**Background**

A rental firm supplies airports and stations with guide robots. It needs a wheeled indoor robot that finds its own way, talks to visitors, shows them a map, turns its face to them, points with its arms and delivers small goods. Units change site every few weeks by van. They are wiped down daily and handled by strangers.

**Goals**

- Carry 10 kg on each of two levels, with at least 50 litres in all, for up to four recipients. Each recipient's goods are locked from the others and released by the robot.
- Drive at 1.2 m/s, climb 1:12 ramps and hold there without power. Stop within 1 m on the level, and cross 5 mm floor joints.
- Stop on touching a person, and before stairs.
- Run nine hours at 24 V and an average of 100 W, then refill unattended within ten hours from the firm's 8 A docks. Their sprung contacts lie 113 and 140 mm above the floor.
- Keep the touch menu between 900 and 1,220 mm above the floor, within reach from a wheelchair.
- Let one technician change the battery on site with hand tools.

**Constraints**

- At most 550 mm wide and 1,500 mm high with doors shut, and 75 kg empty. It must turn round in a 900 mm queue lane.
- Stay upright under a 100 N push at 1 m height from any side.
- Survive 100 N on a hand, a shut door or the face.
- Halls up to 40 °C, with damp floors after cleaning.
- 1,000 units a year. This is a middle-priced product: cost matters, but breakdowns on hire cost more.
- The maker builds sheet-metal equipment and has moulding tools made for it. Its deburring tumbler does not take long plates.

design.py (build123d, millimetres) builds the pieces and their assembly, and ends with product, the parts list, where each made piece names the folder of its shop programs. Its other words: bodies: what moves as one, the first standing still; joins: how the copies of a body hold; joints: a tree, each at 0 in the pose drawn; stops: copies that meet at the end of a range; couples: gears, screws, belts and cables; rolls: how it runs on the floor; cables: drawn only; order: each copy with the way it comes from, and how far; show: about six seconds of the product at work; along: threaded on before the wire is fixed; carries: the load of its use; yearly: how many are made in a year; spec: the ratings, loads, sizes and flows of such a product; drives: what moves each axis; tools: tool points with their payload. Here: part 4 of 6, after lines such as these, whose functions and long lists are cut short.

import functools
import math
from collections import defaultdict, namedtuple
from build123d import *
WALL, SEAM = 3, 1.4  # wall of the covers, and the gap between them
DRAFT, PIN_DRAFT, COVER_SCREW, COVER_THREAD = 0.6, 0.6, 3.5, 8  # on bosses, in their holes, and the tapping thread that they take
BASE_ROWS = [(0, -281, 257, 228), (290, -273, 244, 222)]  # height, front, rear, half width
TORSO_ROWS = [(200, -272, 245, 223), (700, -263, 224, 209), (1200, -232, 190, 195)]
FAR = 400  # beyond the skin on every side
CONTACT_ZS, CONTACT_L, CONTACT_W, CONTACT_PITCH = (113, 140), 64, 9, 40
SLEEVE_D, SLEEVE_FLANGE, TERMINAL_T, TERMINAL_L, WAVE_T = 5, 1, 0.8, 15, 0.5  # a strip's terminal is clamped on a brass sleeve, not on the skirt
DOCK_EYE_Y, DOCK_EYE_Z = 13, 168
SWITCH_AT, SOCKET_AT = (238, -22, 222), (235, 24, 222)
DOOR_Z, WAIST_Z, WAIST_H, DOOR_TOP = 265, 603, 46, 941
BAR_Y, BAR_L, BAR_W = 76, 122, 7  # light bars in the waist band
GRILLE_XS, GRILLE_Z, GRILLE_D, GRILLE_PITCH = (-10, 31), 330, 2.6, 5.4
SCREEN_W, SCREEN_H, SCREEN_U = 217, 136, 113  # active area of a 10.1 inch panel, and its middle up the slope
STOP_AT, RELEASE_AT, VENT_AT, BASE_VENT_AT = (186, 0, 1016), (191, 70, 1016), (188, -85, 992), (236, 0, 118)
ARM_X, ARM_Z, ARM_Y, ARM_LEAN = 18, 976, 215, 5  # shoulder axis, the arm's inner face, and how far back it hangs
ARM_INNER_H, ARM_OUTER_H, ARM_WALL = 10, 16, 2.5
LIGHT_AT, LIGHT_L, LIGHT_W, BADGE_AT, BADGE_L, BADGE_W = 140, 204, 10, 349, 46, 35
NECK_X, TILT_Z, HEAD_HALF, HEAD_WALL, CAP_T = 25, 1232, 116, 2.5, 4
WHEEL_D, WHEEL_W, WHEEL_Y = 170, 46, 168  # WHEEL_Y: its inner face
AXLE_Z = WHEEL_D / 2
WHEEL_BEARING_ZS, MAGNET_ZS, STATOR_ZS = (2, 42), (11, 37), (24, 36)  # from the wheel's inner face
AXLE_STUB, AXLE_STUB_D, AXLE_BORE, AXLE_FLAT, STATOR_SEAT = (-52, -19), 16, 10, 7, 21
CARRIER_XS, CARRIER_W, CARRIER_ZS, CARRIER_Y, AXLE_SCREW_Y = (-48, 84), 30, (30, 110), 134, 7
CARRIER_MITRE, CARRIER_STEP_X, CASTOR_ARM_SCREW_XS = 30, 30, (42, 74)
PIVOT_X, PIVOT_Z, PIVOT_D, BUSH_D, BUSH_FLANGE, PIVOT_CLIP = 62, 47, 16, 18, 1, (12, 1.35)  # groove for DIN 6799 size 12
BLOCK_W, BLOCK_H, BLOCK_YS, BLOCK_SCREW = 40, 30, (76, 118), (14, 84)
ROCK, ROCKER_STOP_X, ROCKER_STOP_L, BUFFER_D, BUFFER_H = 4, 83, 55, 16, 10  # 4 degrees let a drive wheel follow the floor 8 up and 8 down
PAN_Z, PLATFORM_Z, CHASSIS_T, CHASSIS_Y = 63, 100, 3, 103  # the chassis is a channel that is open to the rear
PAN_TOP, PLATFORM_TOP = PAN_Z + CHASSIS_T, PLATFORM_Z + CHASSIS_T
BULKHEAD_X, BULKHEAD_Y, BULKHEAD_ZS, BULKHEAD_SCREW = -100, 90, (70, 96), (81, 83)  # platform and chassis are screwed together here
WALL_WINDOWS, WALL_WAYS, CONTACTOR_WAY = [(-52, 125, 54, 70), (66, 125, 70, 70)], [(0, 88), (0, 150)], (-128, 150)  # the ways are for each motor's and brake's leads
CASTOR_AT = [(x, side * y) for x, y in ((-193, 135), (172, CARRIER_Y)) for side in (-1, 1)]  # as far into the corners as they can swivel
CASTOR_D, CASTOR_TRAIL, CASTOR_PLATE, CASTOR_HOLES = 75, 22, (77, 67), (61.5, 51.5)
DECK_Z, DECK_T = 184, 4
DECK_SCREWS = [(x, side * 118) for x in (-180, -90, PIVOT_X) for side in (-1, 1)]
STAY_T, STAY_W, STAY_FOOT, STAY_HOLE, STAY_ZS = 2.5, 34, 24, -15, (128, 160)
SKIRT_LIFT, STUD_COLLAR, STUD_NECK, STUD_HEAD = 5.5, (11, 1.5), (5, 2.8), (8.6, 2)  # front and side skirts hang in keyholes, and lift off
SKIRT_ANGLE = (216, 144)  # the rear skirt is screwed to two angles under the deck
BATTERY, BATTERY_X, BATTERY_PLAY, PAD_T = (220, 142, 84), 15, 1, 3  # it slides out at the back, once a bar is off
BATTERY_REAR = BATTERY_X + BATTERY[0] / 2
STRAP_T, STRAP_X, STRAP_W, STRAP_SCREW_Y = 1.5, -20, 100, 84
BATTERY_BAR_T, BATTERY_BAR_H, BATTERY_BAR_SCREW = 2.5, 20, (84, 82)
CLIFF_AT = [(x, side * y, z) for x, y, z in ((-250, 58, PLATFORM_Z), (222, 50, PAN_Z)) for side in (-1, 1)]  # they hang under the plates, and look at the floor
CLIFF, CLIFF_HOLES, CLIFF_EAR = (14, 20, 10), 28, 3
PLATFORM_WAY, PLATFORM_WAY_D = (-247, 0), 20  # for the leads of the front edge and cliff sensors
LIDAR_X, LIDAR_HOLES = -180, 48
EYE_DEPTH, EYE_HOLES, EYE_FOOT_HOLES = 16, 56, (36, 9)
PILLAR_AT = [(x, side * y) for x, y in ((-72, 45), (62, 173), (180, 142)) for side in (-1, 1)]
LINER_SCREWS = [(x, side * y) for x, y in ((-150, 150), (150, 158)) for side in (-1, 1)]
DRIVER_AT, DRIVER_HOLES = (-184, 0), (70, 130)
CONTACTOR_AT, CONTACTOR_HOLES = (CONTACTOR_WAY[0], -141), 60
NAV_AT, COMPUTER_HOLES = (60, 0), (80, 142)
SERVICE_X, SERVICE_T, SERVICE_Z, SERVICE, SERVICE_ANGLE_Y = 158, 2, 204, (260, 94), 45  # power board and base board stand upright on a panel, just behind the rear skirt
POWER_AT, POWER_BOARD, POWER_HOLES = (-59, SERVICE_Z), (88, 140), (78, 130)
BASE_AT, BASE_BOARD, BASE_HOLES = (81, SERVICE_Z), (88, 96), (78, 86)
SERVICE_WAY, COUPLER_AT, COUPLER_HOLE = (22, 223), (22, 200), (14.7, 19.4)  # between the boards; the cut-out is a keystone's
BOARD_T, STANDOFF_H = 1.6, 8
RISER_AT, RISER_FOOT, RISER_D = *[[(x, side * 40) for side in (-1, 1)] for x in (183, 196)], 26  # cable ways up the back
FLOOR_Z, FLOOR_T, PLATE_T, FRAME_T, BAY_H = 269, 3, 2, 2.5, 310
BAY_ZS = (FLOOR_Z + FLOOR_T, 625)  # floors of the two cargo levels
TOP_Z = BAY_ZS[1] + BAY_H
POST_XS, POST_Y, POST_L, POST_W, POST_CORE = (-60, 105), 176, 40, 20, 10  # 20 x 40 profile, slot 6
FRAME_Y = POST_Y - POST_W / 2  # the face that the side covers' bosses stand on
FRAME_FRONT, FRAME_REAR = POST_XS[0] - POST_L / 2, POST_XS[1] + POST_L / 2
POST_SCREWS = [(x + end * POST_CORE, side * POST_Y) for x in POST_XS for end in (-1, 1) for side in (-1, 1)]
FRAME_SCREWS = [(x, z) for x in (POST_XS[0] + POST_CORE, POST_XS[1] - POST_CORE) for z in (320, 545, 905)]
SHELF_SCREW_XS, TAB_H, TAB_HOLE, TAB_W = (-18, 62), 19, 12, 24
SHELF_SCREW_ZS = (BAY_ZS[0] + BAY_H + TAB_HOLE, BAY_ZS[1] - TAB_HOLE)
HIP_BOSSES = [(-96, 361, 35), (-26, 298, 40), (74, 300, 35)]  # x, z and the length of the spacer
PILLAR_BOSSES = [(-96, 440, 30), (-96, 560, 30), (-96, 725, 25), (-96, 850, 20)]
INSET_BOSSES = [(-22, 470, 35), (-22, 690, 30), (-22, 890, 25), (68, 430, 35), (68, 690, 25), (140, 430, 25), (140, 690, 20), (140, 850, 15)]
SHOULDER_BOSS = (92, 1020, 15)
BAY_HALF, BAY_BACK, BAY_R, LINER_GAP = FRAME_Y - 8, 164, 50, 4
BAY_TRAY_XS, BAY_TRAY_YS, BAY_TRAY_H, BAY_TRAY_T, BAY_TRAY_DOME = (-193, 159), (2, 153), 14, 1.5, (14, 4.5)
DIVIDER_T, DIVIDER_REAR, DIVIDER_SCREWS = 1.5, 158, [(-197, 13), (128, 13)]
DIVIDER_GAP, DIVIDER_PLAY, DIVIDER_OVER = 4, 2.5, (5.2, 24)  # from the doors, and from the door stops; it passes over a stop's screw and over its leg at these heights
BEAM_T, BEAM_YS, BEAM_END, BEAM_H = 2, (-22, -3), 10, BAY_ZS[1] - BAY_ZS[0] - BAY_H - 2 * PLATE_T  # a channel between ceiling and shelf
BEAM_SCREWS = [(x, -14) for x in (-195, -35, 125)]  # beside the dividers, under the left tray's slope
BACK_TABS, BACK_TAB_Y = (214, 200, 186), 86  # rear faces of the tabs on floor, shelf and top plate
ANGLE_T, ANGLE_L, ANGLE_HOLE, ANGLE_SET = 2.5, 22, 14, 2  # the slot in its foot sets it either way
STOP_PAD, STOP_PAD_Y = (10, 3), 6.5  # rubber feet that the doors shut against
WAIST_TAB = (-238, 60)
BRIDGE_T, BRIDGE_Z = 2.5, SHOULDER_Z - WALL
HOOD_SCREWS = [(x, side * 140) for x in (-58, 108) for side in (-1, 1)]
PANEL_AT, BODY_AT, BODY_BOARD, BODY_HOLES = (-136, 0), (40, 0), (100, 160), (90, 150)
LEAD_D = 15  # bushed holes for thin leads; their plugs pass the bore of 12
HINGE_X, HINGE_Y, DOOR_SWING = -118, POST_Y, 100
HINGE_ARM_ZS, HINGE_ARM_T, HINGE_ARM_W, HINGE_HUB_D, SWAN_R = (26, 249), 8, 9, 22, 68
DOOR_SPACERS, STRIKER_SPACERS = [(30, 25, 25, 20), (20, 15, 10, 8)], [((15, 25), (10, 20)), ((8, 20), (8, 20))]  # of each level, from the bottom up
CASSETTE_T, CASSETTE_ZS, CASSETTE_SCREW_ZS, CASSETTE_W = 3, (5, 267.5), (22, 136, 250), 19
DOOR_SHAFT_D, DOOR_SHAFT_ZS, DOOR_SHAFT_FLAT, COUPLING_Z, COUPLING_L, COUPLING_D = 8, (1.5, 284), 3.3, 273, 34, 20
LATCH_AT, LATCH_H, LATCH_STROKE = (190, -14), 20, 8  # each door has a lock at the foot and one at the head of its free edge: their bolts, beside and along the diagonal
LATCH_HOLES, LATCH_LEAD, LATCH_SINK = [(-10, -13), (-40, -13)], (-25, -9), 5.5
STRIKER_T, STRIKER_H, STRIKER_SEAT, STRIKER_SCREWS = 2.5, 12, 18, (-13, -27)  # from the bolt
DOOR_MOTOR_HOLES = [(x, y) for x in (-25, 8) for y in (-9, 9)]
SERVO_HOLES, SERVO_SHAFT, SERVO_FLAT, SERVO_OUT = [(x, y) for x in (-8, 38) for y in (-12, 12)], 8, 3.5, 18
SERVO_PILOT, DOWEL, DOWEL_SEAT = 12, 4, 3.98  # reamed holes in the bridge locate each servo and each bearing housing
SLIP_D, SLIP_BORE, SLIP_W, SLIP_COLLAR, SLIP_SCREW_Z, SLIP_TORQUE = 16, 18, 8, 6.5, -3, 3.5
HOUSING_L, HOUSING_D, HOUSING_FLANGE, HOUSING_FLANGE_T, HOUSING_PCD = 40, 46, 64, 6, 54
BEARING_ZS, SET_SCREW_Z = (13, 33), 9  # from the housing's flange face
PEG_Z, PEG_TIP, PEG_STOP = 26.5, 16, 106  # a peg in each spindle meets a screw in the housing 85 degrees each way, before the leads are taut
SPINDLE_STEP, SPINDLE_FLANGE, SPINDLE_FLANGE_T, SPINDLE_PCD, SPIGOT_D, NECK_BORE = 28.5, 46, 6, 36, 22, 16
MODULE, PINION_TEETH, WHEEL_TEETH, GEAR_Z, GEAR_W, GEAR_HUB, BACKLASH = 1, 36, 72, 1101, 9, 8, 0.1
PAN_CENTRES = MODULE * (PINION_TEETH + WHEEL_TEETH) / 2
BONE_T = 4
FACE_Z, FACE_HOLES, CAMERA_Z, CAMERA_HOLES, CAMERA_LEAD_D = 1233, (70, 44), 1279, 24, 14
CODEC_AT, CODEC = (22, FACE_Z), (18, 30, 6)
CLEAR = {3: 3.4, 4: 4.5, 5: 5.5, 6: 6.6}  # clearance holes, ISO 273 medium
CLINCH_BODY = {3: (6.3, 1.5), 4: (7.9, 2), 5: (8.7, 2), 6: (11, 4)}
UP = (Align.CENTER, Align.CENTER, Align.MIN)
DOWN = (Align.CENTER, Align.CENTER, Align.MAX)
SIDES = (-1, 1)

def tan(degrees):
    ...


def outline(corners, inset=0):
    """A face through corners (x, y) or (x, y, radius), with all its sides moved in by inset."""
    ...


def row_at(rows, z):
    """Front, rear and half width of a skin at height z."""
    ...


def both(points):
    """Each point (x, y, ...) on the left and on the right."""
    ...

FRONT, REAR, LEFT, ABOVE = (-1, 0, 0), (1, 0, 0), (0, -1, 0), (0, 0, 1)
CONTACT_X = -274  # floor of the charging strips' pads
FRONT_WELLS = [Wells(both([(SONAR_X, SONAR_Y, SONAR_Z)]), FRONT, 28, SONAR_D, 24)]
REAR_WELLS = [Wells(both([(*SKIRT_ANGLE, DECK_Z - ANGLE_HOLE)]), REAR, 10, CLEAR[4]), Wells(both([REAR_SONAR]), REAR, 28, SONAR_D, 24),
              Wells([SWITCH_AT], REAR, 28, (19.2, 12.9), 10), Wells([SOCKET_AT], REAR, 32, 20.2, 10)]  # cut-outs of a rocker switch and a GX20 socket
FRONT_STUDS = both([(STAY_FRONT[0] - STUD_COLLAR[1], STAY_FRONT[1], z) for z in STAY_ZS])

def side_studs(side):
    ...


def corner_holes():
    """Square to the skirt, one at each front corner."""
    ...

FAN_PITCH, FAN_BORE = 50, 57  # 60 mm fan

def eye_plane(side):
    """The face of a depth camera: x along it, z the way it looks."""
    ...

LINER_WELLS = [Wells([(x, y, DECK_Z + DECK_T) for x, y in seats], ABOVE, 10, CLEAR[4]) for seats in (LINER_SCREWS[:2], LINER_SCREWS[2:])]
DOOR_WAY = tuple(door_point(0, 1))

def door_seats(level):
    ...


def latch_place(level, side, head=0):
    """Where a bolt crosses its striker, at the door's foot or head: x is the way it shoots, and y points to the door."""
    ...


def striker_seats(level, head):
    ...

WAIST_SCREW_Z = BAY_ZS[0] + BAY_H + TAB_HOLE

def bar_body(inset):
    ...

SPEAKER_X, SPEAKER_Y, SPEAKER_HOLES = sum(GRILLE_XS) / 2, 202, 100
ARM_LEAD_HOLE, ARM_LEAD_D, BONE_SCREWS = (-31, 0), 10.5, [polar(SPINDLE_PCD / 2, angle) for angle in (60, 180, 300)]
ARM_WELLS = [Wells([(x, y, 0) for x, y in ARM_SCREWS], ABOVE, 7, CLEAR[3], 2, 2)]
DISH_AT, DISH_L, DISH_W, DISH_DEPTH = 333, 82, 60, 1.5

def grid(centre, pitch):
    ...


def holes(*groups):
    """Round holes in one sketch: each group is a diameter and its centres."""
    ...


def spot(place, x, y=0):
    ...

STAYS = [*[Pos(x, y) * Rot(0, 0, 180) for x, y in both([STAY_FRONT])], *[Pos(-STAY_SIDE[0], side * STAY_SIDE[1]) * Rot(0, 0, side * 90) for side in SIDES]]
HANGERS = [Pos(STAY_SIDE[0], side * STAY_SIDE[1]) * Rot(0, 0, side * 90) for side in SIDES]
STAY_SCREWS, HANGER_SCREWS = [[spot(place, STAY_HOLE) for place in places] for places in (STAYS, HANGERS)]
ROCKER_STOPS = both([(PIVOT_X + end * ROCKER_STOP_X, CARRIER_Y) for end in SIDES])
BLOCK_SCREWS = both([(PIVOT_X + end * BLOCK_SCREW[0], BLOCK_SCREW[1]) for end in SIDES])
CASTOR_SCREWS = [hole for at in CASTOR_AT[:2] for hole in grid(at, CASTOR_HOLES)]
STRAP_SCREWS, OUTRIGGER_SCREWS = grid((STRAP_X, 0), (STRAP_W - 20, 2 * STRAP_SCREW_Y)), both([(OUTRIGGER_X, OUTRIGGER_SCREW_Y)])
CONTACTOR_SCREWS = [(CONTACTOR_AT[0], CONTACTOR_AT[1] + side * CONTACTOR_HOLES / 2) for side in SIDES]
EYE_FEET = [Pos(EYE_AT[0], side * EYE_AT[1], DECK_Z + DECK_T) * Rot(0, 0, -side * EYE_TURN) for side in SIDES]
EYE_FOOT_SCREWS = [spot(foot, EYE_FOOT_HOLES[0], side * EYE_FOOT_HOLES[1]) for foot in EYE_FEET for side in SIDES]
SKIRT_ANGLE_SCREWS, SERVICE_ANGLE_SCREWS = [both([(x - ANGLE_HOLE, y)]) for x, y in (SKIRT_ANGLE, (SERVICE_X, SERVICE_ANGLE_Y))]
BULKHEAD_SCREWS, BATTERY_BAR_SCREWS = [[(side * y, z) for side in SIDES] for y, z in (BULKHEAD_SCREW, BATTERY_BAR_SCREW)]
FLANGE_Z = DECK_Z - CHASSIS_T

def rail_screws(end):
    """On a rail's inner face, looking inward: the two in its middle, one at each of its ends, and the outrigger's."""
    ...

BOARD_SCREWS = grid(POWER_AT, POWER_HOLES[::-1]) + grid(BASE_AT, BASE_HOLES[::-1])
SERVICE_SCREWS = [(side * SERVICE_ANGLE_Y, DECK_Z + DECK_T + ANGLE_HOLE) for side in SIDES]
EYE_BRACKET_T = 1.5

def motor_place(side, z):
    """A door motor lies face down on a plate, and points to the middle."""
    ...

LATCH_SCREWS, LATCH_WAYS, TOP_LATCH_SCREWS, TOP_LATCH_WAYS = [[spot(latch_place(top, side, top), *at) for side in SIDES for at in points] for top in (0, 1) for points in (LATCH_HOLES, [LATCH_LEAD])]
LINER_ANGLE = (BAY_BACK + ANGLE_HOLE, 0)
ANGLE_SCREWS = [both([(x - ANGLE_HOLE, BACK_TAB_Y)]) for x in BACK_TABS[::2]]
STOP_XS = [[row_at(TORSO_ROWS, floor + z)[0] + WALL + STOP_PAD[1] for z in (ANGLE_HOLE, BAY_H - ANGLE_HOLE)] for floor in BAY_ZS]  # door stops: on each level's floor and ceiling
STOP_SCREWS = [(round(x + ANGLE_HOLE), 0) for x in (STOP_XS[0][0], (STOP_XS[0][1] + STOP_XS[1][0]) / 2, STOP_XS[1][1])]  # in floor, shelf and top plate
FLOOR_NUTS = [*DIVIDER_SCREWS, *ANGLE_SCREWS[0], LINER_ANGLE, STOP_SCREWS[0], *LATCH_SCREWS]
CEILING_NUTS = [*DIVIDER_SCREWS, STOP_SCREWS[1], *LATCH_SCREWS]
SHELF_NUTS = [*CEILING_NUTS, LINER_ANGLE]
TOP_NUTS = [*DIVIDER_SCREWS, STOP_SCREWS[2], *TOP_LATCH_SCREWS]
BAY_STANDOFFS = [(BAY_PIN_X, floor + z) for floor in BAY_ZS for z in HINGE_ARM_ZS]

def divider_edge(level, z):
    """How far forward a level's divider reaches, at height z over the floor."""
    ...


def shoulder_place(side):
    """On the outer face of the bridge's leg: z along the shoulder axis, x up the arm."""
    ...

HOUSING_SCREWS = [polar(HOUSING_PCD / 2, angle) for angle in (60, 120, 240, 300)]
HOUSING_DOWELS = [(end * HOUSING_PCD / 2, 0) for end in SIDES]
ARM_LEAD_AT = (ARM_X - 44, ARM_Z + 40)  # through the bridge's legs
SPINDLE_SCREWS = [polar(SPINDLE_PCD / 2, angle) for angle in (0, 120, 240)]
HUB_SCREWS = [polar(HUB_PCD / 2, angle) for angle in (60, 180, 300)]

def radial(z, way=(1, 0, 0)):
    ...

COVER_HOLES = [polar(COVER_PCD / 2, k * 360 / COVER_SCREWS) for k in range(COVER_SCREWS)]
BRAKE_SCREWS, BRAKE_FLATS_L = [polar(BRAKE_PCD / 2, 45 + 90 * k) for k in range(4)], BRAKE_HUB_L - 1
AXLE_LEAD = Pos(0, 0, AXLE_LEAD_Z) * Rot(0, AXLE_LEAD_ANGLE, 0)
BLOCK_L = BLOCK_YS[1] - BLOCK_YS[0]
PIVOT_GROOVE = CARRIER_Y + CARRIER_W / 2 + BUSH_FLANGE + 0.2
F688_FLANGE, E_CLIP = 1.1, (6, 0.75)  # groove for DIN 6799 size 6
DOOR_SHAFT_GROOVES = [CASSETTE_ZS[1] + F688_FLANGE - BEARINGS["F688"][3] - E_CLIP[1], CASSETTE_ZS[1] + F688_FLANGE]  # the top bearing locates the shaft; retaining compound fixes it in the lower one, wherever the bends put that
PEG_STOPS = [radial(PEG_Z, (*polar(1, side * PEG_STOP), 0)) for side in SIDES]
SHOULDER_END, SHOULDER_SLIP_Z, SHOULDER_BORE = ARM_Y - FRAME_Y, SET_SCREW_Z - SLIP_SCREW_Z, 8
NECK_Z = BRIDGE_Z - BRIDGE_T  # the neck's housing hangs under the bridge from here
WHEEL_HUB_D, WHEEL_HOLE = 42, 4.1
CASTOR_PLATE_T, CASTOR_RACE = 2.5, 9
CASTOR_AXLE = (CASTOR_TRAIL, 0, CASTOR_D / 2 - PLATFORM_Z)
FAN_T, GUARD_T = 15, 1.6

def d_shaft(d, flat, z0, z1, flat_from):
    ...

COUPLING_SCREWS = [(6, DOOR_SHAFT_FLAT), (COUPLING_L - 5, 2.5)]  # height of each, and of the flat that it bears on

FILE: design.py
@functools.cache
def make_latch():
    """A spring shoots its bolt across the mouth into the far jaw; the coil draws it back. Two switches inside, in series, feel the striker and the shot bolt."""
    with BuildPart() as latch:
        with BuildSketch():
            add(outline([(-46, -19, 3), (9, -19, 3), (9, 9, 1), (5, 9), (3.3, 6), (3.3, -9), (-3, -9), (-3, 6), (-5, 9), (-46, 9, 3)]))
            add(holes((CLEAR[4], LATCH_HOLES)), mode=Mode.SUBTRACT)
        extrude(amount=LATCH_H / 2, both=True)
        for d, points in ((8.6, LATCH_HOLES), (LEAD_D + 1, [LATCH_LEAD])):
            with Locations(*[(x, y, side * LATCH_H / 2) for x, y in points for side in SIDES]):  # it lies either way up
                Cylinder(d / 2, 2 * LATCH_SINK, mode=Mode.SUBTRACT)
        for x, d, length in ((7, 5.1, 21), (-14, 7.1, 16 + LATCH_STROKE)):
            with Locations(Plane.YZ.offset(x)):
                Cylinder(d / 2, length, align=DOWN, mode=Mode.SUBTRACT)
    return latch.part


@functools.cache
def make_latch_bolt():
    with BuildPart() as bolt:
        with Locations(Plane.YZ.offset(-14)):
            Cylinder(2.5, 20, align=UP)
            chamfer(bolt.faces().sort_by(Axis.X)[-1].edges(), 0.6)
            Cylinder(3.5, 16, align=DOWN)
    return bolt.part


SERVO = (58, 34, 44)


@functools.cache
def make_servo():
    with BuildPart() as servo:
        with Locations((SERVO[0] / 2 - 14, 0)):
            Box(*SERVO, align=DOWN)
        fillet(servo.edges().filter_by(Axis.Z), 3)
        Cylinder(SERVO_PILOT / 2 - 0.01, 2, align=UP)
        chamfer(servo.faces().sort_by(Axis.Z)[-1].edges(), 0.3)
        Cylinder(SERVO_SHAFT / 2 + 0.03, 40, mode=Mode.SUBTRACT)
        with Locations(*SERVO_HOLES):
            Cylinder(1.5, 7, align=DOWN, mode=Mode.SUBTRACT)
    return servo.part


@functools.cache
def make_servo_shaft():
    return d_shaft(SERVO_SHAFT - 0.03, SERVO_FLAT, -20, SERVO_OUT, 4)


def make_touch_screen():
    with BuildPart() as screen:
        with BuildSketch():
            RectangleRounded(SCREEN_H, SCREEN_W, 1.2)
        extrude(amount=WALL)
        Box(SCREEN_H + 13, SCREEN_W + 13, 7, align=DOWN)
        Box(70, 110, 13, align=DOWN)  # its driver
    return screen.part


def make_face_display():
    with BuildPart() as display:
        Box(105, 67, 8, align=UP)
        with Locations(*grid((0, 0), FACE_HOLES)):
            Cylinder(1.5, 5, align=UP, mode=Mode.SUBTRACT)
    return display.part


def make_face_camera():
    with BuildPart() as camera:
        Box(CAMERA_HOLES + 8, 14, 6, align=UP)
        Cylinder(4.5, 12, align=UP)  # its lens
        with Locations(*[(side * CAMERA_HOLES / 2, 0) for side in SIDES]):
            Cylinder(1.5, 5, align=UP, mode=Mode.SUBTRACT)
    return camera.part


def make_microphone_codec():
    with BuildPart() as codec:
        Box(*CODEC, align=UP)
        fillet(codec.edges().filter_by(Axis.Z), 2)
    return codec.part


def make_microphone():
    with BuildPart() as microphone:
        Cylinder(4.85, 4.5, align=DOWN)
    return microphone.part


ARM_TAPE = (36, 368)


def make_arm_tape():
    with BuildPart() as tape:
        Box(ARM_TAPE[1] - ARM_TAPE[0], 10, 0.6, align=UP)
        with GridLocations(25, 0, 13, 1):
            Box(5, 5, 2, align=UP)
    return tape.part


def make_waist_tape():
    """Stuck to the back of a light bar."""
    with BuildPart() as tape:
        with Locations((-FAR / 2, -BAR_Y, 0)):
            Box(FAR, BAR_L - 12, 5)
        add(bar_body(WALL), mode=Mode.INTERSECT)
        add(bar_body(WALL + 2), mode=Mode.SUBTRACT)
    return tape.part


# ================================================================ where each copy sits, in the order of assembly
# Every machine screw and set screw goes in with medium thread locker, but for the two that carry the charging current.
PLACES, RIDERS, JOINS = defaultdict(list), defaultdict(list), []
BELOW, FLIP, HOME = (0, 0, -1), Rot(180, 0, 0), Location()
HAND = {-1: "left", 1: "right"}
DECK_TOP, TOP_FACE = DECK_Z + DECK_T, TOP_Z + PLATE_T


def last(name):
    return f"{name}-{len(PLACES[name])}"


def facing(point, way, x_dir=None):
    return Location(Plane(point, x_dir=x_dir, z_dir=way))


def toward(place, sign=1):
    return tuple(round(sign * v, 4) + 0.0 for v in Plane(place).z_dir)


def put(name, places=HOME, way=None, travel=60, on="frame", join=None):
    """A step that brings copies of a piece to their places. way: where they come from, or a list of moves; join: (piece, how)."""
    names = []
    for place in places if isinstance(places, list) else [places]:
        PLACES[name].append(place)
        names.append(last(name))
    RIDERS[on] += names
    JOINS.extend([copy, last(join[0]), join[1]] for copy in names if join)
    return {"put": names} | ({"path": way} if isinstance(way, list) else {"from": way, "travel": travel} if way else {})


def unit(first, *more):
    """The parts of one bought unit go in together."""
    return first | {"put": [copy for step in (first, *more) for copy in step["put"]]}


def group(name, built, way, travel=100):
    return [{"group": name, "steps": built}, {"put": ["@" + name]} | ({"path": way} if isinstance(way, list) else {"from": way, "travel": travel})]


def screws(size, frame, points=((0, 0),), z=0, head=1, on="frame"):
    """Screws at points of a frame, bearing on its level z; head = -1 turns them round."""
    places = [frame * Pos(x, y, z) * (HOME if head > 0 else FLIP) for x, y in points]
    return put(f"{size} screw", places, toward(places[0]), float(size.split("x")[1]) + 4, on)


def screws_at(size, points, way, out=0, on="frame"):
    """Screws whose heads look along way, out from points."""
    return put(f"{size} screw", [facing(Vector(p) + Vector(way) * out, way) for p in points], tuple(way), float(size.split("x")[1]) + 4, on)


def reached(step, *moves):
    """The step's copies come round a corner: moves lead on from the end of their travel."""
    return {"put": step["put"], "path": [tuple(v * step["travel"] for v in step["from"]), *moves]}


def in_wells(size, wells, frame=HOME, on="frame"):
    return screws_at(size, [(frame * Pos(seat)).position for seat in wells.seats], toward(frame * facing((0, 0, 0), wells.way)), wells.floor, on)


def set_screws(d, length, places, flat, on):
    """Each place lies on a shaft's axis, and its z points at the screw."""
    return put(f"M{d}x{length} set screw", [place * Pos(0, 0, flat + length) for place in places], toward(places[0]), 30, on)


def crosswise(place, z):
    return place * Location(radial(z))


def bearing(size, place, sign, inner_on, outer_on, seat):
    """Pressed into a turned seat; a flanged one sits in reamed sheet, with retaining compound."""
    return unit(put(f"{size} outer ring", place, toward(place, sign), 35, outer_on, (seat, "glue" if size == "F688" else "press")), put(f"{size} inner ring", place, on=inner_on))


def at_height(points, z):
    return [(x, y, z) for x, y in points]


def nuts(d, plate, points, way, on="frame"):
    """Clinch nuts whose bodies stand on points of a plate, toward way."""
    return put(f"M{d} clinch nut", [facing(point, way) for point in points], tuple(way), 5, on, (plate, "press"))


def angle(place, way, pads=False):
    """With its nut; or, as a door stop, with a rubber pad for each leaf."""
    on_leg = lambda x, y=0: (place * Pos(x, y, ANGLE_HOLE)).position
    inward = toward(place * Rot(0, -90, 0))
    built = [put("Angle", place)]
    built.append(put("Door pad", [facing(on_leg(0, side * STOP_PAD_Y), inward) for side in SIDES], FRONT, 5, join=("Angle", "glue")) if pads else nuts(4, "Angle", [on_leg(-ANGLE_T)], inward))
    return group(f"angle {len(PLACES['Angle'])}", built, way, 40)


def door_stop(level, upper):
    place = Pos(STOP_XS[level][upper], 0, BAY_ZS[level] + upper * BAY_H) * (FLIP if upper else HOME) * Rot(0, 0, 180)
    return [*angle(place, toward(place), True), screws_at("M4x8", at_height([STOP_SCREWS[level + upper]], place.position.Z), toward(place), ANGLE_T)]


def fan(at):
    place = facing(at, REAR, (0, 1, 0))
    return [unit(put("Fan frame", place, FRONT, 30), put("Fan rotor", place, on=f"fan {len(PLACES['Fan frame'])}")), put("Fan guard", place * Pos(0, 0, -FAN_T), FRONT, 10),
            screws("4.2x25", place, [(side * FAN_PITCH / 2, side * FAN_PITCH / 2) for side in SIDES], -FAN_T - GUARD_T, -1)]


def sonars(wells, cover):
    return put("Sonar", [facing(seat, wells.way) * Pos(0, 0, wells.floor) for seat in wells.seats], wells.way, 40, join=(cover, "glue"))


def cable_bushes(plate, z, points=RISER_AT, name="Cable bush", turn=HOME):
    return put(name, [Pos(x, y, z) * turn for x, y in points], toward(turn), 10, join=(plate, "press"))


def spacers(seats, way, lengths, on="frame"):
    """Screwed into the bosses of a cover; they stand on seats, and way points to the cover."""
    return [put(f"Spacer {size}", [facing(seat, way) for seat, length in zip(seats, lengths) if length == size], tuple(-Vector(way)), COVER_THREAD + 2, on) for size in sorted(set(lengths))]


def circuit_board(name, place, pitch):
    corners = grid((0, 0), pitch)
    return [put("Board standoff", [place * Pos(x, y) for x, y in corners], toward(place), 12), put(name, place * Pos(0, 0, STANDOFF_H), toward(place), 30),
            screws("M3x6", place, corners, STANDOFF_H + BOARD_T)]


def cased(name, place, pitch, size="M4x8"):
    return [put(name, place, ABOVE), screws(size, place, grid((0, 0), pitch), 2)]


def castor(number, size, on="frame"):
    place = Pos(*CASTOR_AT[number - 1], PLATFORM_Z)
    return [unit(put("Castor plate", place, BELOW, 90, on), put("Castor fork", place, on=f"castor {number}"), put("Castor wheel", place * Pos(CASTOR_AXLE), on=f"castor wheel {number}")),
            screws(size, place, grid((0, 0), CASTOR_HOLES), -CASTOR_PLATE_T, -1, on)]


def wheel_place(side):
    return facing((0, side * WHEEL_Y, AXLE_Z), (0, side, 0), ABOVE)


def on_pivot(y, side):
    return facing((PIVOT_X, y, PIVOT_Z), (0, side, 0), BELOW)


def drive_unit(side):
    """A hub motor, its brake and a castor on one rocker, which slides onto its shaft from the side."""
    hub, middle = wheel_place(side), Pos(0, side * CARRIER_Y)
    out, inward, wheel, carrier = toward(hub), toward(hub, -1), f"{HAND[side]} wheel", f"{HAND[side]} carrier"
    sleeve = hub * AXLE_LEAD
    built = [put("Wheel axle", hub, on=carrier), put("Lead sleeve", sleeve, toward(sleeve), 15, carrier, ("Wheel axle", "press")),
             put("Axle bush", hub * Pos(0, 0, AXLE_STUB[0]) * FLIP, inward, 10, carrier, ("Wheel axle", "press")), put("Stator", hub, out, 50, carrier, ("Wheel axle", "press"))]
    built += group(f"{wheel} cover", [put("Wheel cover", hub, on=wheel), bearing("6003", hub * Pos(0, 0, WHEEL_BEARING_ZS[0]), 1, carrier, wheel, "Wheel cover"),
                                      put("Encoder ring", hub, out, 20, wheel, ("Wheel cover", "glue"))], inward, 70)
    JOINS.append([last("6003 inner ring"), last("Wheel axle"), "press"])
    built += group(f"{wheel} drum", [put("Wheel drum", hub, on=wheel), bearing("6003", hub * Pos(0, 0, WHEEL_BEARING_ZS[1]), -1, carrier, wheel, "Wheel drum"),
                                     put("Magnet ring", hub, inward, 45, wheel, ("Wheel drum", "glue")), put("Tyre", hub, out, 60, wheel, ("Wheel drum", "glue"))], out, 70)
    JOINS.append([last("6003 inner ring"), last("Wheel axle"), "press"])
    built.append(screws("M4x12", hub, COVER_HOLES, 0, -1, wheel))
    bushes = [on_pivot(side * CARRIER_Y + s * CARRIER_W / 2, s) for s in SIDES]
    built += group(carrier, [put("Carrier", middle, on=carrier), *[put("Rocker bush", bush, toward(bush), 20, carrier, ("Carrier", "press")) for bush in bushes],
                             unit(put("Brake", hub, out, 20, carrier), put("Brake disc", hub, on=wheel)), screws("M4x35", hub, BRAKE_SCREWS, AXLE_STUB[1] - CARRIER_W, -1, carrier)], inward, 60)
    built += [set_screws(6, 16, [middle * Pos(0, s * AXLE_SCREW_Y, AXLE_Z) for s in SIDES], AXLE_FLAT, carrier), put("Castor arm", middle, ABOVE, 20, carrier),
              screws("M6x25", middle, [(x, 0) for x in CASTOR_ARM_SCREW_XS], CARRIER_ZS[1], on=carrier), *castor((7 + side) // 2, "M6x12", carrier)]
    return [*group(f"{HAND[side]} rocker", built, out, 160), put("Rocker clip", on_pivot(side * (PIVOT_GROOVE + 0.02), side) * Rot(0, 0, 180), BELOW, 25, join=("Pivot shaft", "snap"))]


def battery_steps():
    bar = facing((BATTERY_REAR, 0, BATTERY_BAR_SCREW[1]), REAR, (0, 1, 0))
    return [put("Battery", Pos(BATTERY_X, 0, PAN_TOP), REAR, 380), put("Battery bar", bar, REAR, 140), screws("M5x8", bar, [(y, 0) for y, _ in BATTERY_BAR_SCREWS], BATTERY_BAR_T)]


TERMINALS = [facing((CONTACT_X + WALL + SLEEVE_FLANGE, -CONTACT_PITCH / 2, z), REAR, LEFT) for z in CONTACT_ZS]


def terminal_steps():
    """Strip, sleeve, terminal, washer and screw: metal on metal."""
    stack = (("Contact sleeve", -SLEEVE_FLANGE), ("Ring terminal", 0), ("Wave washer", TERMINAL_T), ("M3x10 screw", TERMINAL_T + WAVE_T))
    return [put(name, [place * Pos(0, 0, z) for place in TERMINALS], REAR, 14) for name, z in stack]


def cliff_sensors(which):
    places = [Pos(CLIFF_AT[k]) * FLIP for k in which]
    return [put("Cliff sensor", places, BELOW, 20), *[screws("M3x6", place, both([(0, CLIFF_HOLES / 2)]), CLIFF_EAR) for place in places]]


def bumper_steps(end):
    name = {-1: "Front", 1: "Rear"}[end]
    built = [put(f"{name} bumper"), put(f"{name} rail", HOME, BELOW, 40, join=(f"{name} bumper", "glue")), put(f"{name} edge", HOME, (end, 0, 0), 150, join=(f"{name} bumper", "glue"))]
    return [*group(f"{name.lower()} bumper", built, BELOW, 90), *[screws("M4x6", place, z=CHASSIS_T) for place in rail_screws(end)]]


def skirt_brackets(name, places, heights):
    """Each with a nut inside each flange; heights: those of the flanges' inner faces, and the way to the nuts."""
    order = []
    for place in places:
        built = [put(name, place), *[nuts(5, name, [(*spot(place, STAY_HOLE), z)], way) for z, way in heights]]
        order += group(last(name).lower(), built, toward(place * Rot(0, 90, 0)), 60)
    return order


def chassis_steps():
    wall = lambda side, points: [facing((x, side * (CHASSIS_Y - CHASSIS_T), z), (0, -side, 0)) for x, z in points]
    order = [put("Chassis"), nuts(6, "Chassis", at_height(BLOCK_SCREWS, PAN_TOP), ABOVE), nuts(5, "Chassis", at_height(OUTRIGGER_SCREWS, PAN_TOP), ABOVE),
             nuts(5, "Chassis", at_height(DECK_SCREWS, FLANGE_Z), BELOW), nuts(4, "Chassis", at_height(STRAP_SCREWS, PAN_Z), BELOW),
             nuts(5, "Chassis", [(BULKHEAD_X + CHASSIS_T, *at) for at in BULKHEAD_SCREWS], REAR), nuts(5, "Chassis", [(BATTERY_REAR - CHASSIS_T, *at) for at in BATTERY_BAR_SCREWS], FRONT),
             *[put("Cable bush", wall(side, WALL_WAYS + [CONTACTOR_WAY] * (side < 0)), (0, -side, 0), 10, join=("Chassis", "press")) for side in SIDES],
             put("Battery pad", facing((BULKHEAD_X + CHASSIS_T, 0, BULKHEAD_SCREW[1]), REAR, (0, 1, 0)), REAR, 10, join=("Chassis", "glue")),
             put("Battery strap", Pos(0, 0, PAN_TOP), ABOVE, 130), screws("M4x8", HOME, STRAP_SCREWS, PAN_TOP + STRAP_T), *cliff_sensors((2, 3))]
    platform = [put("Platform"), nuts(6, "Platform", at_height(CASTOR_SCREWS, PLATFORM_TOP), ABOVE), nuts(4, "Platform", at_height(CONTACTOR_SCREWS + grid(DRIVER_AT, DRIVER_HOLES), PLATFORM_Z), BELOW),
                cable_bushes("Platform", PLATFORM_TOP, [PLATFORM_WAY], "Platform bush"), *cliff_sensors((0, 1)), *cased("Motor driver", Pos(*DRIVER_AT, PLATFORM_TOP), DRIVER_HOLES),
                put("Contactor", Pos(*CONTACTOR_AT, PLATFORM_TOP) * Rot(0, 0, 90), ABOVE), screws("M4x10", HOME, CONTACTOR_SCREWS, PLATFORM_TOP + 4)]
    order += [*group("platform", platform, FRONT, 130), screws_at("M5x10", [(BULKHEAD_X, *at) for at in BULKHEAD_SCREWS], FRONT, CHASSIS_T),
              *skirt_brackets("Stay", STAYS, ((PLATFORM_TOP + STAY_T, ABOVE), (DECK_Z - STAY_T, BELOW))), screws("M5x8", HOME, STAY_SCREWS, PLATFORM_Z, -1),
              *bumper_steps(-1), *castor(1, "M6x10"), *castor(2, "M6x10")]
    pivot = [put("Pivot shaft", on_pivot(0, 1))]
    for side in SIDES:
        block = Pos(PIVOT_X, side * BLOCK_YS[1], PIVOT_Z) * Rot(0, 0, 90 - 90 * side)
        pivot += [put("Pivot block", block, (0, side, 0), 90), set_screws(6, 12, [block * Pos(0, -BLOCK_L / 2) * Rot(0, 90, 0)], PIVOT_D / 2 - 0.03, "frame")]
    return order + [*group("pivot", pivot, BELOW, 60), screws("M6x40", HOME, BLOCK_SCREWS, PAN_Z - BLOCK_H, -1)]


SERVICE_FACE = SERVICE_X + SERVICE_T
POWER_PLACE, BASE_PLACE = [facing((SERVICE_FACE, *at), REAR, ABOVE) for at in (POWER_AT, BASE_AT)]


def deck_steps():
    deck = [put("Deck", Pos(0, 0, DECK_Z)), nuts(4, "Deck", at_height(LINER_SCREWS + grid(NAV_AT, COMPUTER_HOLES) + SERVICE_ANGLE_SCREWS, DECK_Z), BELOW),
            nuts(4, "Deck", at_height(SKIRT_ANGLE_SCREWS, DECK_TOP), ABOVE), nuts(3, "Deck", at_height(EYE_FOOT_SCREWS, DECK_Z), BELOW),
            put("Lidar", Pos(LIDAR_X, 0, DECK_TOP), ABOVE), screws("M3x8", Pos(LIDAR_X, 0), grid((0, 0), (LIDAR_HOLES, LIDAR_HOLES)), DECK_Z, -1),
            put("Slot pillar", [Pos(x, y, DECK_TOP) for x, y in PILLAR_AT], ABOVE, 20), screws("M6x12", HOME, PILLAR_AT, DECK_Z, -1), *cased("Computer", Pos(*NAV_AT, DECK_TOP), COMPUTER_HOLES),
            *skirt_brackets("Hanger", HANGERS, [(DECK_Z - STAY_T, BELOW)]), screws("M5x10", HOME, HANGER_SCREWS, DECK_TOP)]
    for side in SIDES:
        deck += angle(Pos(SKIRT_ANGLE[0], side * SKIRT_ANGLE[1], DECK_Z) * FLIP, BELOW) + angle(Pos(SERVICE_X, side * SERVICE_ANGLE_Y, DECK_TOP), ABOVE)
    panel = [put("Service panel"), nuts(3, "Service panel", [(SERVICE_X, *at) for at in BOARD_SCREWS], FRONT),
             put("Small cable bush", facing((SERVICE_FACE, *SERVICE_WAY), REAR), REAR, 10, join=("Service panel", "press")),
             put("Coupler", facing((SERVICE_FACE, *COUPLER_AT), REAR, (0, 1, 0)), FRONT, 25, join=("Service panel", "snap"))]
    deck += [screws("M4x10", HOME, SKIRT_ANGLE_SCREWS, DECK_Z - ANGLE_T, -1), screws("M4x10", HOME, SERVICE_ANGLE_SCREWS, DECK_TOP + ANGLE_T), *group("service panel", panel, REAR),
             screws_at("M4x8", [(SERVICE_FACE, *at) for at in SERVICE_SCREWS], REAR), *circuit_board("Power board", POWER_PLACE, POWER_HOLES), *circuit_board("Base board", BASE_PLACE, BASE_HOLES)]
    order = [*group("deck", deck, ABOVE), screws("M5x10", HOME, DECK_SCREWS + STAY_SCREWS, DECK_TOP)]
    for x, y in ROCKER_STOPS:
        place = Pos(x, y, FLANGE_Z - ROCKER_STOP_L)
        order += group(f"rocker stop {len(PLACES['Buffer']) + 1}", [put("Rocker stop", place), put("Buffer", place, BELOW, 15)], BELOW, 20)
    return order + [screws("M6x16", HOME, ROCKER_STOPS, DECK_TOP)]

def base_steps():
    order = chassis_steps() + deck_steps()
    for side, foot in zip(SIDES, EYE_FEET):
        eye = Location(eye_plane(side))
        order += group(f"{HAND[side]} camera", [put("Camera bracket", foot), put("Depth camera", eye, toward(eye), 20),
                       screws("M3x6", eye, [(s * EYE_HOLES / 2, 0) for s in SIDES], -EYE_DEPTH - EYE_BRACKET_T, -1)], ABOVE)
        order.append(screws("M3x8", foot, both([EYE_FOOT_HOLES]), EYE_BRACKET_T))
    order += group("slot liner", [put("Slot liner"), put("Fascia", HOME, BELOW, 30, join=("Slot liner", "glue"))], ABOVE)
    order += [in_wells("M4x10", wells) for wells in LINER_WELLS]
    return order + [*drive_unit(-1), *drive_unit(1), put("Outrigger", HOME, BELOW, 70), screws("M5x10", HOME, OUTRIGGER_SCREWS, PAN_Z - CHASSIS_T, -1), *bumper_steps(1)]


def skirt_steps():
    """Battery and skirts go on last, and come off first: with the torso in place, from outside."""
    order, nose = battery_steps(), row_at(BASE_ROWS, DOCK_EYE_Z)[0]
    studs = lambda seats, inward: put("Skirt stud", [facing(seat, inward) for seat in seats], inward, 15)
    for side in SIDES:
        order += group(f"{HAND[side]} skirt", [put(f"{HAND[side].title()} skirt"), studs(side_studs(side), (0, -side, 0))], [(0, 0, SKIRT_LIFT), (0, side * 90, 0)])
    order += group("front skirt", [put("Front skirt"), studs(FRONT_STUDS, REAR), sonars(FRONT_WELLS[0], "Front skirt"), put("Charging strip", [Pos(CONTACT_X, 0, z) for z in CONTACT_ZS], FRONT, 20),
                                   screws_at("M3x8", [(CONTACT_X, CONTACT_PITCH / 2, z) for z in CONTACT_ZS], REAR, WALL), *terminal_steps(),
                                   put("Docking eye", [facing((nose, side * DOCK_EYE_Y, DOCK_EYE_Z), FRONT) for side in SIDES], REAR, 15, join=("Front skirt", "glue"))], [(0, 0, SKIRT_LIFT), (-130, 0, 0)])
    order += [screws("M3x8", plane.location) for plane in corner_holes()]
    switch, socket = [facing(at, REAR, (0, 1, 0)) for at in (SWITCH_AT, SOCKET_AT)]
    order += group("rear skirt", [put("Rear skirt"), sonars(REAR_WELLS[1], "Rear skirt"), *fan(BASE_VENT_AT), put("Main switch", switch * Pos(0, 0, 2.5), REAR, 30, join=("Rear skirt", "snap")),
                                  put("Charge socket", socket, FRONT, 25), put("Socket nut", socket * Pos(0, 0, 0.5), REAR, 15)], REAR)
    return order + [in_wells("M4x8", REAR_WELLS[0])]


def hinge_place(level, side):
    return Pos(HINGE_X, side * HINGE_Y, BAY_ZS[level])


def door_name(level, side):
    return f"{('lower', 'upper')[level]} {HAND[side]} door"


def hinge(level, side):
    """Bracket, arms and shaft of one door."""
    place, leaf = hinge_place(level, side), door_name(level, side)
    shaft = place * Rot(0, 0, 180)
    seats = [place * Pos(0, 0, CASSETTE_ZS[0] - F688_FLANGE), place * Pos(0, 0, CASSETTE_ZS[1] + F688_FLANGE) * FLIP]
    order = group(f"{leaf} hinge", [put("Hinge bracket", place), *[bearing("F688", seat, -1, leaf, "frame", "Hinge bracket") for seat in seats]], FRONT, 80)
    door_shaft = put("Door shaft", shaft, ABOVE, 300, leaf)
    JOINS.append([f"F688 inner ring-{len(PLACES['F688 inner ring']) - 1}", last("Door shaft"), "glue"])
    return order + [screws_at("M5x8", [(FRAME_FRONT, side * POST_Y, BAY_ZS[level] + z) for z in CASSETTE_SCREW_ZS], FRONT, CASSETTE_T),
                    put("Hinge arm", [place * Pos(0, 0, z) * (FLIP if side > 0 else HOME) for z in HINGE_ARM_ZS], (0, -side, 0), 50, leaf),
                    door_shaft, put("E-clip", [shaft * Pos(0, 0, z + 0.02) for z in DOOR_SHAFT_GROOVES], REAR, 15, leaf, ("Door shaft", "snap")),
                    set_screws(4, 6, [crosswise(shaft, z) for z in HINGE_ARM_ZS], DOOR_SHAFT_FLAT, leaf),
                    put("Slip coupling", shaft * Pos(0, 0, COUPLING_Z), ABOVE, 20, leaf), coupling_screw(level, side, 0)]


def coupling_screw(level, side, which):
    z, flat = COUPLING_SCREWS[which]
    return set_screws(4, 6, [facing((hinge_place(level, side) * Pos(0, 0, COUPLING_Z + z)).position, FRONT)], flat, door_name(level, side))


def latch_name(level, side, head):
    return f"{door_name(level, side)} {('foot', 'head')[head]} lock"


def latches(level, head, plate, thickness):
    """On a level's floor, or under its ceiling."""
    up, z = 1 - 2 * head, BAY_ZS[level] + head * BAY_H
    points, ways = (TOP_LATCH_SCREWS, TOP_LATCH_WAYS) if level and head else (LATCH_SCREWS, LATCH_WAYS)
    order = [cable_bushes(plate, z - up * thickness, ways, "Small cable bush", HOME if head else FLIP)]
    for side in SIDES:
        place = latch_place(level, side, head)
        order.append(unit(put("Latch", place, (0, 0, up), 30), put("Latch bolt", place, on=latch_name(level, side, head))))
    return order + [screws("M4x20", HOME, points, z + up * (LATCH_H - LATCH_SINK), up)]


def unlatching(level, side, stroke=1):
    return [round(-stroke * v, 4) for v in Plane(latch_place(level, side)).x_dir]


def door_motors(level):
    plate, z = ("Ceiling plate", "Top plate")[level], BAY_ZS[level] + BAY_H + PLATE_T
    order = [cable_bushes(plate, z)]
    for side in SIDES:
        motor = motor_place(side, z)
        order += [unit(put("Door motor", motor, ABOVE, 30), put("Door motor shaft", facing(motor.position, BELOW, FRONT), on=door_name(level, side))),
                  screws("M3x6", motor, DOOR_MOTOR_HOLES, PLATE_T)]
    return order


def post_with_nuts(x, side):
    built = [put("Post", Pos(x, side * POST_Y, BAY_ZS[0]))]
    nuts = [facing((at, side * FRAME_Y, z), (0, -side, 0), ABOVE) for at, z in FRAME_SCREWS if abs(at - x) <= POST_CORE]
    if x == POST_XS[0]:
        nuts += [facing((FRAME_FRONT, side * POST_Y, floor + z), FRONT, ABOVE) for floor in BAY_ZS for z in CASSETTE_SCREW_ZS]
    return built + [put("Slot nut", nut, ABOVE, TOP_Z + 10 - nut.position.Z) for nut in nuts]


WAIST_FRONT = row_at(TORSO_ROWS, WAIST_Z)[0]
FLOOR_SENSOR_PLACE = facing((WAIST_FRONT, 0, WAIST_Z), (-1, 0, row_at(TORSO_ROWS, WAIST_Z + 1)[0] - WAIST_FRONT), (0, 1, 0))


def frame_steps():
    built = [put("Floor plate", Pos(0, 0, FLOOR_Z)), nuts(4, "Floor plate", at_height(FLOOR_NUTS, FLOOR_Z), BELOW), cable_bushes("Floor plate", BAY_ZS[0], RISER_FOOT), *door_stop(0, 0),
             *latches(0, 0, "Floor plate", FLOOR_T)]
    for side in SIDES:
        for x in POST_XS:
            built += group(f"post {len(PLACES['Post']) + 1}", post_with_nuts(x, side), ABOVE, 20)
    built.append(screws("M5x12", HOME, POST_SCREWS, FLOOR_Z, -1))
    order = [*group("posts", built, ABOVE, 30), screws("M6x12", HOME, PILLAR_AT, BAY_ZS[0])]
    for side in SIDES:
        inward = (0, -side, 0)
        order += group(f"{HAND[side]} frame", [put("Side frame", Location(Plane.XZ.offset(-side * (FRAME_Y - FRAME_T / 2) - FRAME_T / 2))),
                       put("Liner pin", [facing((x, side * FRAME_Y, z), inward) for x, z in BAY_STANDOFFS], (0, side, 0), 15, join=("Side frame", "press"))], inward, 40)  # clinched
        order.append(screws_at("M5x8", [(x, side * FRAME_Y, z) for x, z in FRAME_SCREWS], inward, FRAME_T))
    bars = [Pos(0, 0, WAIST_Z + 1) * turn for turn in (HOME, FLIP)]
    tabs = both([(*WAIST_TAB, WAIST_SCREW_Z)])
    waist = [put("Waist band"), put("Insert", [facing(at, REAR) for at in tabs], REAR, 10, join=("Waist band", "press"))]
    waist.append(put("Floor sensor", FLOOR_SENSOR_PLACE, REAR, 20, join=("Waist band", "glue")))
    for bar in bars:
        waist += [put("Light bar", bar, FRONT, 20, join=("Waist band", "glue")), put("Waist tape", bar, REAR, 20, join=("Light bar", "glue"))]
    flange_screws = lambda z: [screws_at("M4x8", [(x, side * FRAME_Y, z) for x in SHELF_SCREW_XS], (0, side, 0)) for side in SIDES]
    flange_nuts = lambda plate, z: [nuts(4, plate, [(x, side * (FRAME_Y - FRAME_T - PLATE_T), z) for x in SHELF_SCREW_XS], (0, -side, 0)) for side in SIDES]
    order += hinge(0, -1) + hinge(0, 1)
    ceiling = [put("Ceiling plate", Pos(0, 0, BAY_ZS[0] + BAY_H)), *flange_nuts("Ceiling plate", SHELF_SCREW_ZS[0]),
               nuts(4, "Ceiling plate", at_height(CEILING_NUTS, BAY_ZS[0] + BAY_H + PLATE_T), ABOVE), *door_stop(0, 1), *latches(0, 1, "Ceiling plate", PLATE_T), *door_motors(0),
               *group("waist", waist, FRONT), screws_at("M3x6", tabs, REAR, PLATE_T)]
    beam_z = BAY_ZS[0] + BAY_H + PLATE_T
    beam = [put("Shelf beam", Pos(0, 0, beam_z)), *[nuts(4, "Shelf beam", at_height(BEAM_SCREWS, beam_z + z), way) for z, way in ((BEAM_T, ABOVE), (BEAM_H - BEAM_T, BELOW))]]
    ceiling += [*group("beam", beam, ABOVE, 30), screws("M4x8", HOME, BEAM_SCREWS, beam_z - PLATE_T, -1)]
    order += [*group("ceiling", ceiling, [(0, 0, 14), (-500, 0, 0)]), *flange_screws(SHELF_SCREW_ZS[0]), *[coupling_screw(0, side, 1) for side in SIDES]]
    shelf = [put("Shelf plate", Pos(0, 0, BAY_ZS[1]) * FLIP), *flange_nuts("Shelf plate", SHELF_SCREW_ZS[1]), nuts(4, "Shelf plate", both([(BACK_TABS[1] - PLATE_T, BACK_TAB_Y, SHELF_SCREW_ZS[1])]), FRONT),
             nuts(4, "Shelf plate", at_height(SHELF_NUTS, BAY_ZS[1] - PLATE_T), BELOW), cable_bushes("Shelf plate", BAY_ZS[1]), *door_stop(1, 0), *latches(1, 0, "Shelf plate", PLATE_T)]
    order += [*group("shelf", shelf, [(0, 0, 21.5), (-500, 0, 0)]), *flange_screws(SHELF_SCREW_ZS[1])]
    order.append(screws("M4x8", HOME, BEAM_SCREWS, BAY_ZS[1]))  # tightened while a gauge holds the ceiling's front at the bay's height
    order += hinge(1, -1) + hinge(1, 1)
    top = [put("Top plate", Pos(0, 0, TOP_Z)), nuts(4, "Top plate", at_height(ANGLE_SCREWS[1] + grid(PANEL_AT, COMPUTER_HOLES), TOP_Z), BELOW),
           nuts(3, "Top plate", at_height(grid(BODY_AT, BODY_HOLES), TOP_Z), BELOW), nuts(4, "Top plate", at_height(TOP_NUTS, TOP_FACE), ABOVE), *door_stop(1, 1), *latches(1, 1, "Top plate", PLATE_T), *door_motors(1),
           *cased("Computer", Pos(*PANEL_AT, TOP_FACE), COMPUTER_HOLES, "M4x6"), *circuit_board("Body board", Pos(*BODY_AT, TOP_FACE), BODY_HOLES)]
    order += group("top plate", top, ABOVE, 30)
    return order + [coupling_screw(1, side, 1) for side in SIDES]


def servo(place, way, case_on, shaft_on, sheet, turn=0):
    return [unit(put("Servo", place, way, 30, case_on), put("Servo shaft", place * Rot(0, 0, turn), on=shaft_on)), screws("M3x6", place, SERVO_HOLES, sheet, on=case_on)]


def housing(place, on):
    return [put("Bearing housing", place), put("Dowel 4x8", [place * Pos(x, y, HOUSING_FLANGE_T - 8) for x, y in HOUSING_DOWELS], toward(place, -1), 10, join=("Bearing housing", "press")),
            *[bearing("6805", place * Pos(0, 0, z), sign, on, "frame", "Bearing housing") for z, sign in zip(BEARING_ZS, SIDES)],
            *[screws("M6x10", place * Location(stop), z=HOUSING_D / 2) for stop in PEG_STOPS]]


def seated(spindle, place, bore, on):
    """A spindle is bonded in the last two bearings, and takes its peg through the wall of the housing at place."""
    count, peg = len(PLACES["6805 inner ring"]), crosswise(place, PEG_Z) * Pos(0, 0, bore / 2)
    JOINS.extend([f"6805 inner ring-{k}", last(spindle), "glue"] for k in (count - 1, count))
    return put(f"Dowel 4x{PEG_TIP - bore // 2}", peg, toward(peg), 22, on, (spindle, "press"))


def slip_hub(place, on):
    return [put("Slip hub", place, on=on), put("Tolerance ring", place, toward(place), 12, on, ("Slip hub", "press"))]


def slip_screw(place, on):
    return set_screws(4, 5, [crosswise(place, SLIP_SCREW_Z)], SERVO_FLAT, on)


def bridge_steps():
    neck, pan, half_tooth = Pos(NECK_X, 0, NECK_Z), Pos(NECK_X + PAN_CENTRES, 0, NECK_Z), 180 / PINION_TEETH
    wheel, pinion = Pos(NECK_X, 0, GEAR_Z), Pos(NECK_X + PAN_CENTRES, 0, GEAR_Z) * Rot(0, 0, half_tooth)
    built = [put("Bridge"), nuts(4, "Bridge", at_height(HOOD_SCREWS, NECK_Z), BELOW), *servo(pan, BELOW, "frame", "pinion", BRIDGE_T, half_tooth)]
    for side in SIDES:
        built.append(put("Small cable bush", facing((ARM_LEAD_AT[0], side * FRAME_Y, ARM_LEAD_AT[1]), (0, side, 0)), (0, side, 0), 10, join=("Bridge", "press")))
        built += servo(shoulder_place(side) * Pos(0, 0, -BRIDGE_T), (0, -side, 0), "frame", f"{HAND[side]} arm", BRIDGE_T)
    hung = neck * Rot(0, 180, 0)
    built += [*group("neck housing", housing(hung, "neck"), BELOW, 50), screws("M4x8", neck, HOUSING_SCREWS, BRIDGE_T),
              *group("pinion", [*slip_hub(pinion, "pinion"), put("Pan pinion", pinion, ABOVE, 12, "pinion", ("Tolerance ring", "press"))], ABOVE, 25), slip_screw(pinion, "pinion")]
    built += group("neck", [put("Neck spindle", neck, on="neck"), put("Pan wheel", wheel, BELOW, 70, "neck"),
                            *[screws_at("M4x12", [(NECK_X, 0, GEAR_Z - GEAR_HUB / 2)], way, WHEEL_HUB_D / 2, "neck") for way in (FRONT, REAR)]], ABOVE, 70)
    built.append(seated("Neck spindle", hung, NECK_BORE, "neck"))
    built.append(put("Circlip", neck * Pos(0, 0, -HOUSING_L) * FLIP, BELOW, 15, "neck", ("Neck spindle", "snap")))
    return [*group("bridge", built, ABOVE, 60), screws("M5x16", HOME, POST_SCREWS, TOP_FACE + BRIDGE_T)]


def arm_place(side):
    return facing((ARM_X, side * (ARM_Y + ARM_INNER_H), ARM_Z), (0, side, 0), (tan(ARM_LEAN), 0, -1))


def arm_steps(side):
    shoulder, place, arm, out, inward = shoulder_place(side), arm_place(side), f"{HAND[side]} arm", (0, side, 0), (0, -side, 0)
    bone, slip = place * Pos(0, 0, ARM_WALL - ARM_INNER_H), shoulder * Pos(0, 0, SHOULDER_SLIP_Z)
    shells = [put("Arm inner", place * FLIP, on=arm), put("Arm bone", bone, out, 20, arm, ("Arm inner", "glue")),
              put("Arm tape", bone * Pos(sum(ARM_TAPE) / 2, 0, BONE_T), out, 20, arm, ("Arm bone", "glue")),
              *group(f"{arm} spindle", [*slip_hub(slip, arm), put("Shoulder spindle", shoulder, out, 20, arm, ("Tolerance ring", "press"))], inward, 20), screws("M4x12", bone, BONE_SCREWS, BONE_T, on=arm)]
    shells += group(f"{arm} shell", [put("Arm outer", place, on=arm), put("Arm light", place * Pos(LIGHT_AT, 0, ARM_OUTER_H - ARM_WALL), inward, 25, arm, ("Arm outer", "glue")),
                                     put("Arm badge", place * Pos(BADGE_AT, 0, ARM_OUTER_H - DISH_DEPTH), out, 10, arm, ("Arm outer", "glue"))], out, 30)
    shells += [in_wells("2.9x9.5", ARM_WELLS[0], place * FLIP, arm), *group(f"{arm} housing", housing(shoulder, arm), inward, 50)]
    shells.append(seated("Shoulder spindle", shoulder, SHOULDER_BORE, arm))
    shells.append(put("Circlip", shoulder * Pos(0, 0, BEARING_ZS[0]) * FLIP, inward, 20, arm, ("Shoulder spindle", "snap")))
    return [*group(arm, shells, out, 70), reached(screws("M4x8", shoulder, HOUSING_SCREWS, -BRIDGE_T, -1), (0, -side * 45, 0), (0, 0, 8), (FAR, 0, 0)), slip_screw(slip, arm)]


def side_steps(side):
    hand, out, inward = HAND[side].title(), (0, side, 0), (0, -side, 0)
    speaker = facing((SPEAKER_X, side * SPEAKER_Y, GRILLE_Z), out, REAR)
    seats = lambda points: [(x, side * FRAME_Y, z) for x, z, _ in points]
    order = []
    for name, points in (("hip", HIP_BOSSES), ("pillar", PILLAR_BOSSES), ("inset", INSET_BOSSES + [SHOULDER_BOSS])):
        built = [put(f"{hand} {name}"), *spacers(seats(points), out, [length for *_, length in points])]
        built += [put("Speaker box", speaker, inward, 30), screws("2.9x9.5", speaker, [(s * SPEAKER_HOLES / 2, 0) for s in SIDES], -2, -1)] if name == "hip" else []
        order += [*group(f"{HAND[side]} {name}", built, out, 80), screws_at("M4x8", seats(points), inward, FRAME_T)]
    return order + arm_steps(side)


def lip_place(level):
    """On the right face of a divider, half way up its front edge: x runs up the edge, and y to the rear."""
    low, high = [Vector(divider_edge(level, z), DIVIDER_T / 2, BAY_ZS[level] + z) for z in (DIVIDER_OVER[1], BAY_H - DIVIDER_OVER[1])]
    return facing((low + high) * 0.5, (0, 1, 0), high - low)


def bay_steps(level):
    order, floor, sheet = [], Pos(0, 0, BAY_ZS[level]), ("Lower divider", "Upper divider")[level]
    for side in SIDES:
        leaf, way = door_name(level, side), Vector(DOOR_WAY[0], -side * DOOR_WAY[1])
        hinged, built = [(p.X, -side * p.Y, p.Z) for p in door_seats(level)], [put(leaf.capitalize(), on=leaf)]
        built += spacers(hinged, way, DOOR_SPACERS[level], leaf)
        for head in (0, 1):
            seats = [(p.X, -side * p.Y, p.Z) for p in striker_seats(level, head)]
            built += [*spacers(seats, way, STRIKER_SPACERS[level][head], leaf), put("Striker", latch_place(level, side, head), tuple(-way), 20, leaf), screws_at("M4x8", seats, -way, STRIKER_T, leaf)]
        built, hung = group(leaf, built, tuple(way), 120)
        order += [built, hung | {"aside": {RIDERS[latch_name(level, side, head)][0]: unlatching(level, side, LATCH_STROKE) for head in (0, 1)}},
                  reached(screws_at("M4x14", hinged, -way, HINGE_ARM_W, leaf), (0, 0, 20), (2 * FAR, 0, 0))]
    order += [*group(sheet.lower(), [put(sheet, floor), put("Divider lip", lip_place(level), (0, 1, 0), 10, join=(sheet, "glue"))], REAR, 510),
              screws(("M4x8", "M4x6")[level], floor, DIVIDER_SCREWS, DIVIDER_T), screws("M4x6", floor, DIVIDER_SCREWS, BAY_H - DIVIDER_T, -1),
              put("Bay tray", [floor * Pos(sum(BAY_TRAY_XS) / 2, 0) * Rot(0, 0, turn) for turn in (180, 0)], [(0, 0, 4), (450, 0, 0)], join=(("Floor plate", "Shelf plate")[level], "rests")),
              put("Bay liner", floor, REAR, 400), *angle(floor * Pos(BAY_BACK, 0) * Rot(0, 0, 180), REAR), reached(screws("M4x8", floor, [LINER_ANGLE], ANGLE_T), (100, 0, 0))]
    peg = screws_at("M4x8", [(BAY_BACK, 0, BAY_ZS[level] + ANGLE_HOLE)], REAR, ANGLE_T + CLINCH_BODY[4][1])  # tight on its nut, its tip is a peg in the liner
    return order + [reached(peg, (100, 0, 0))]
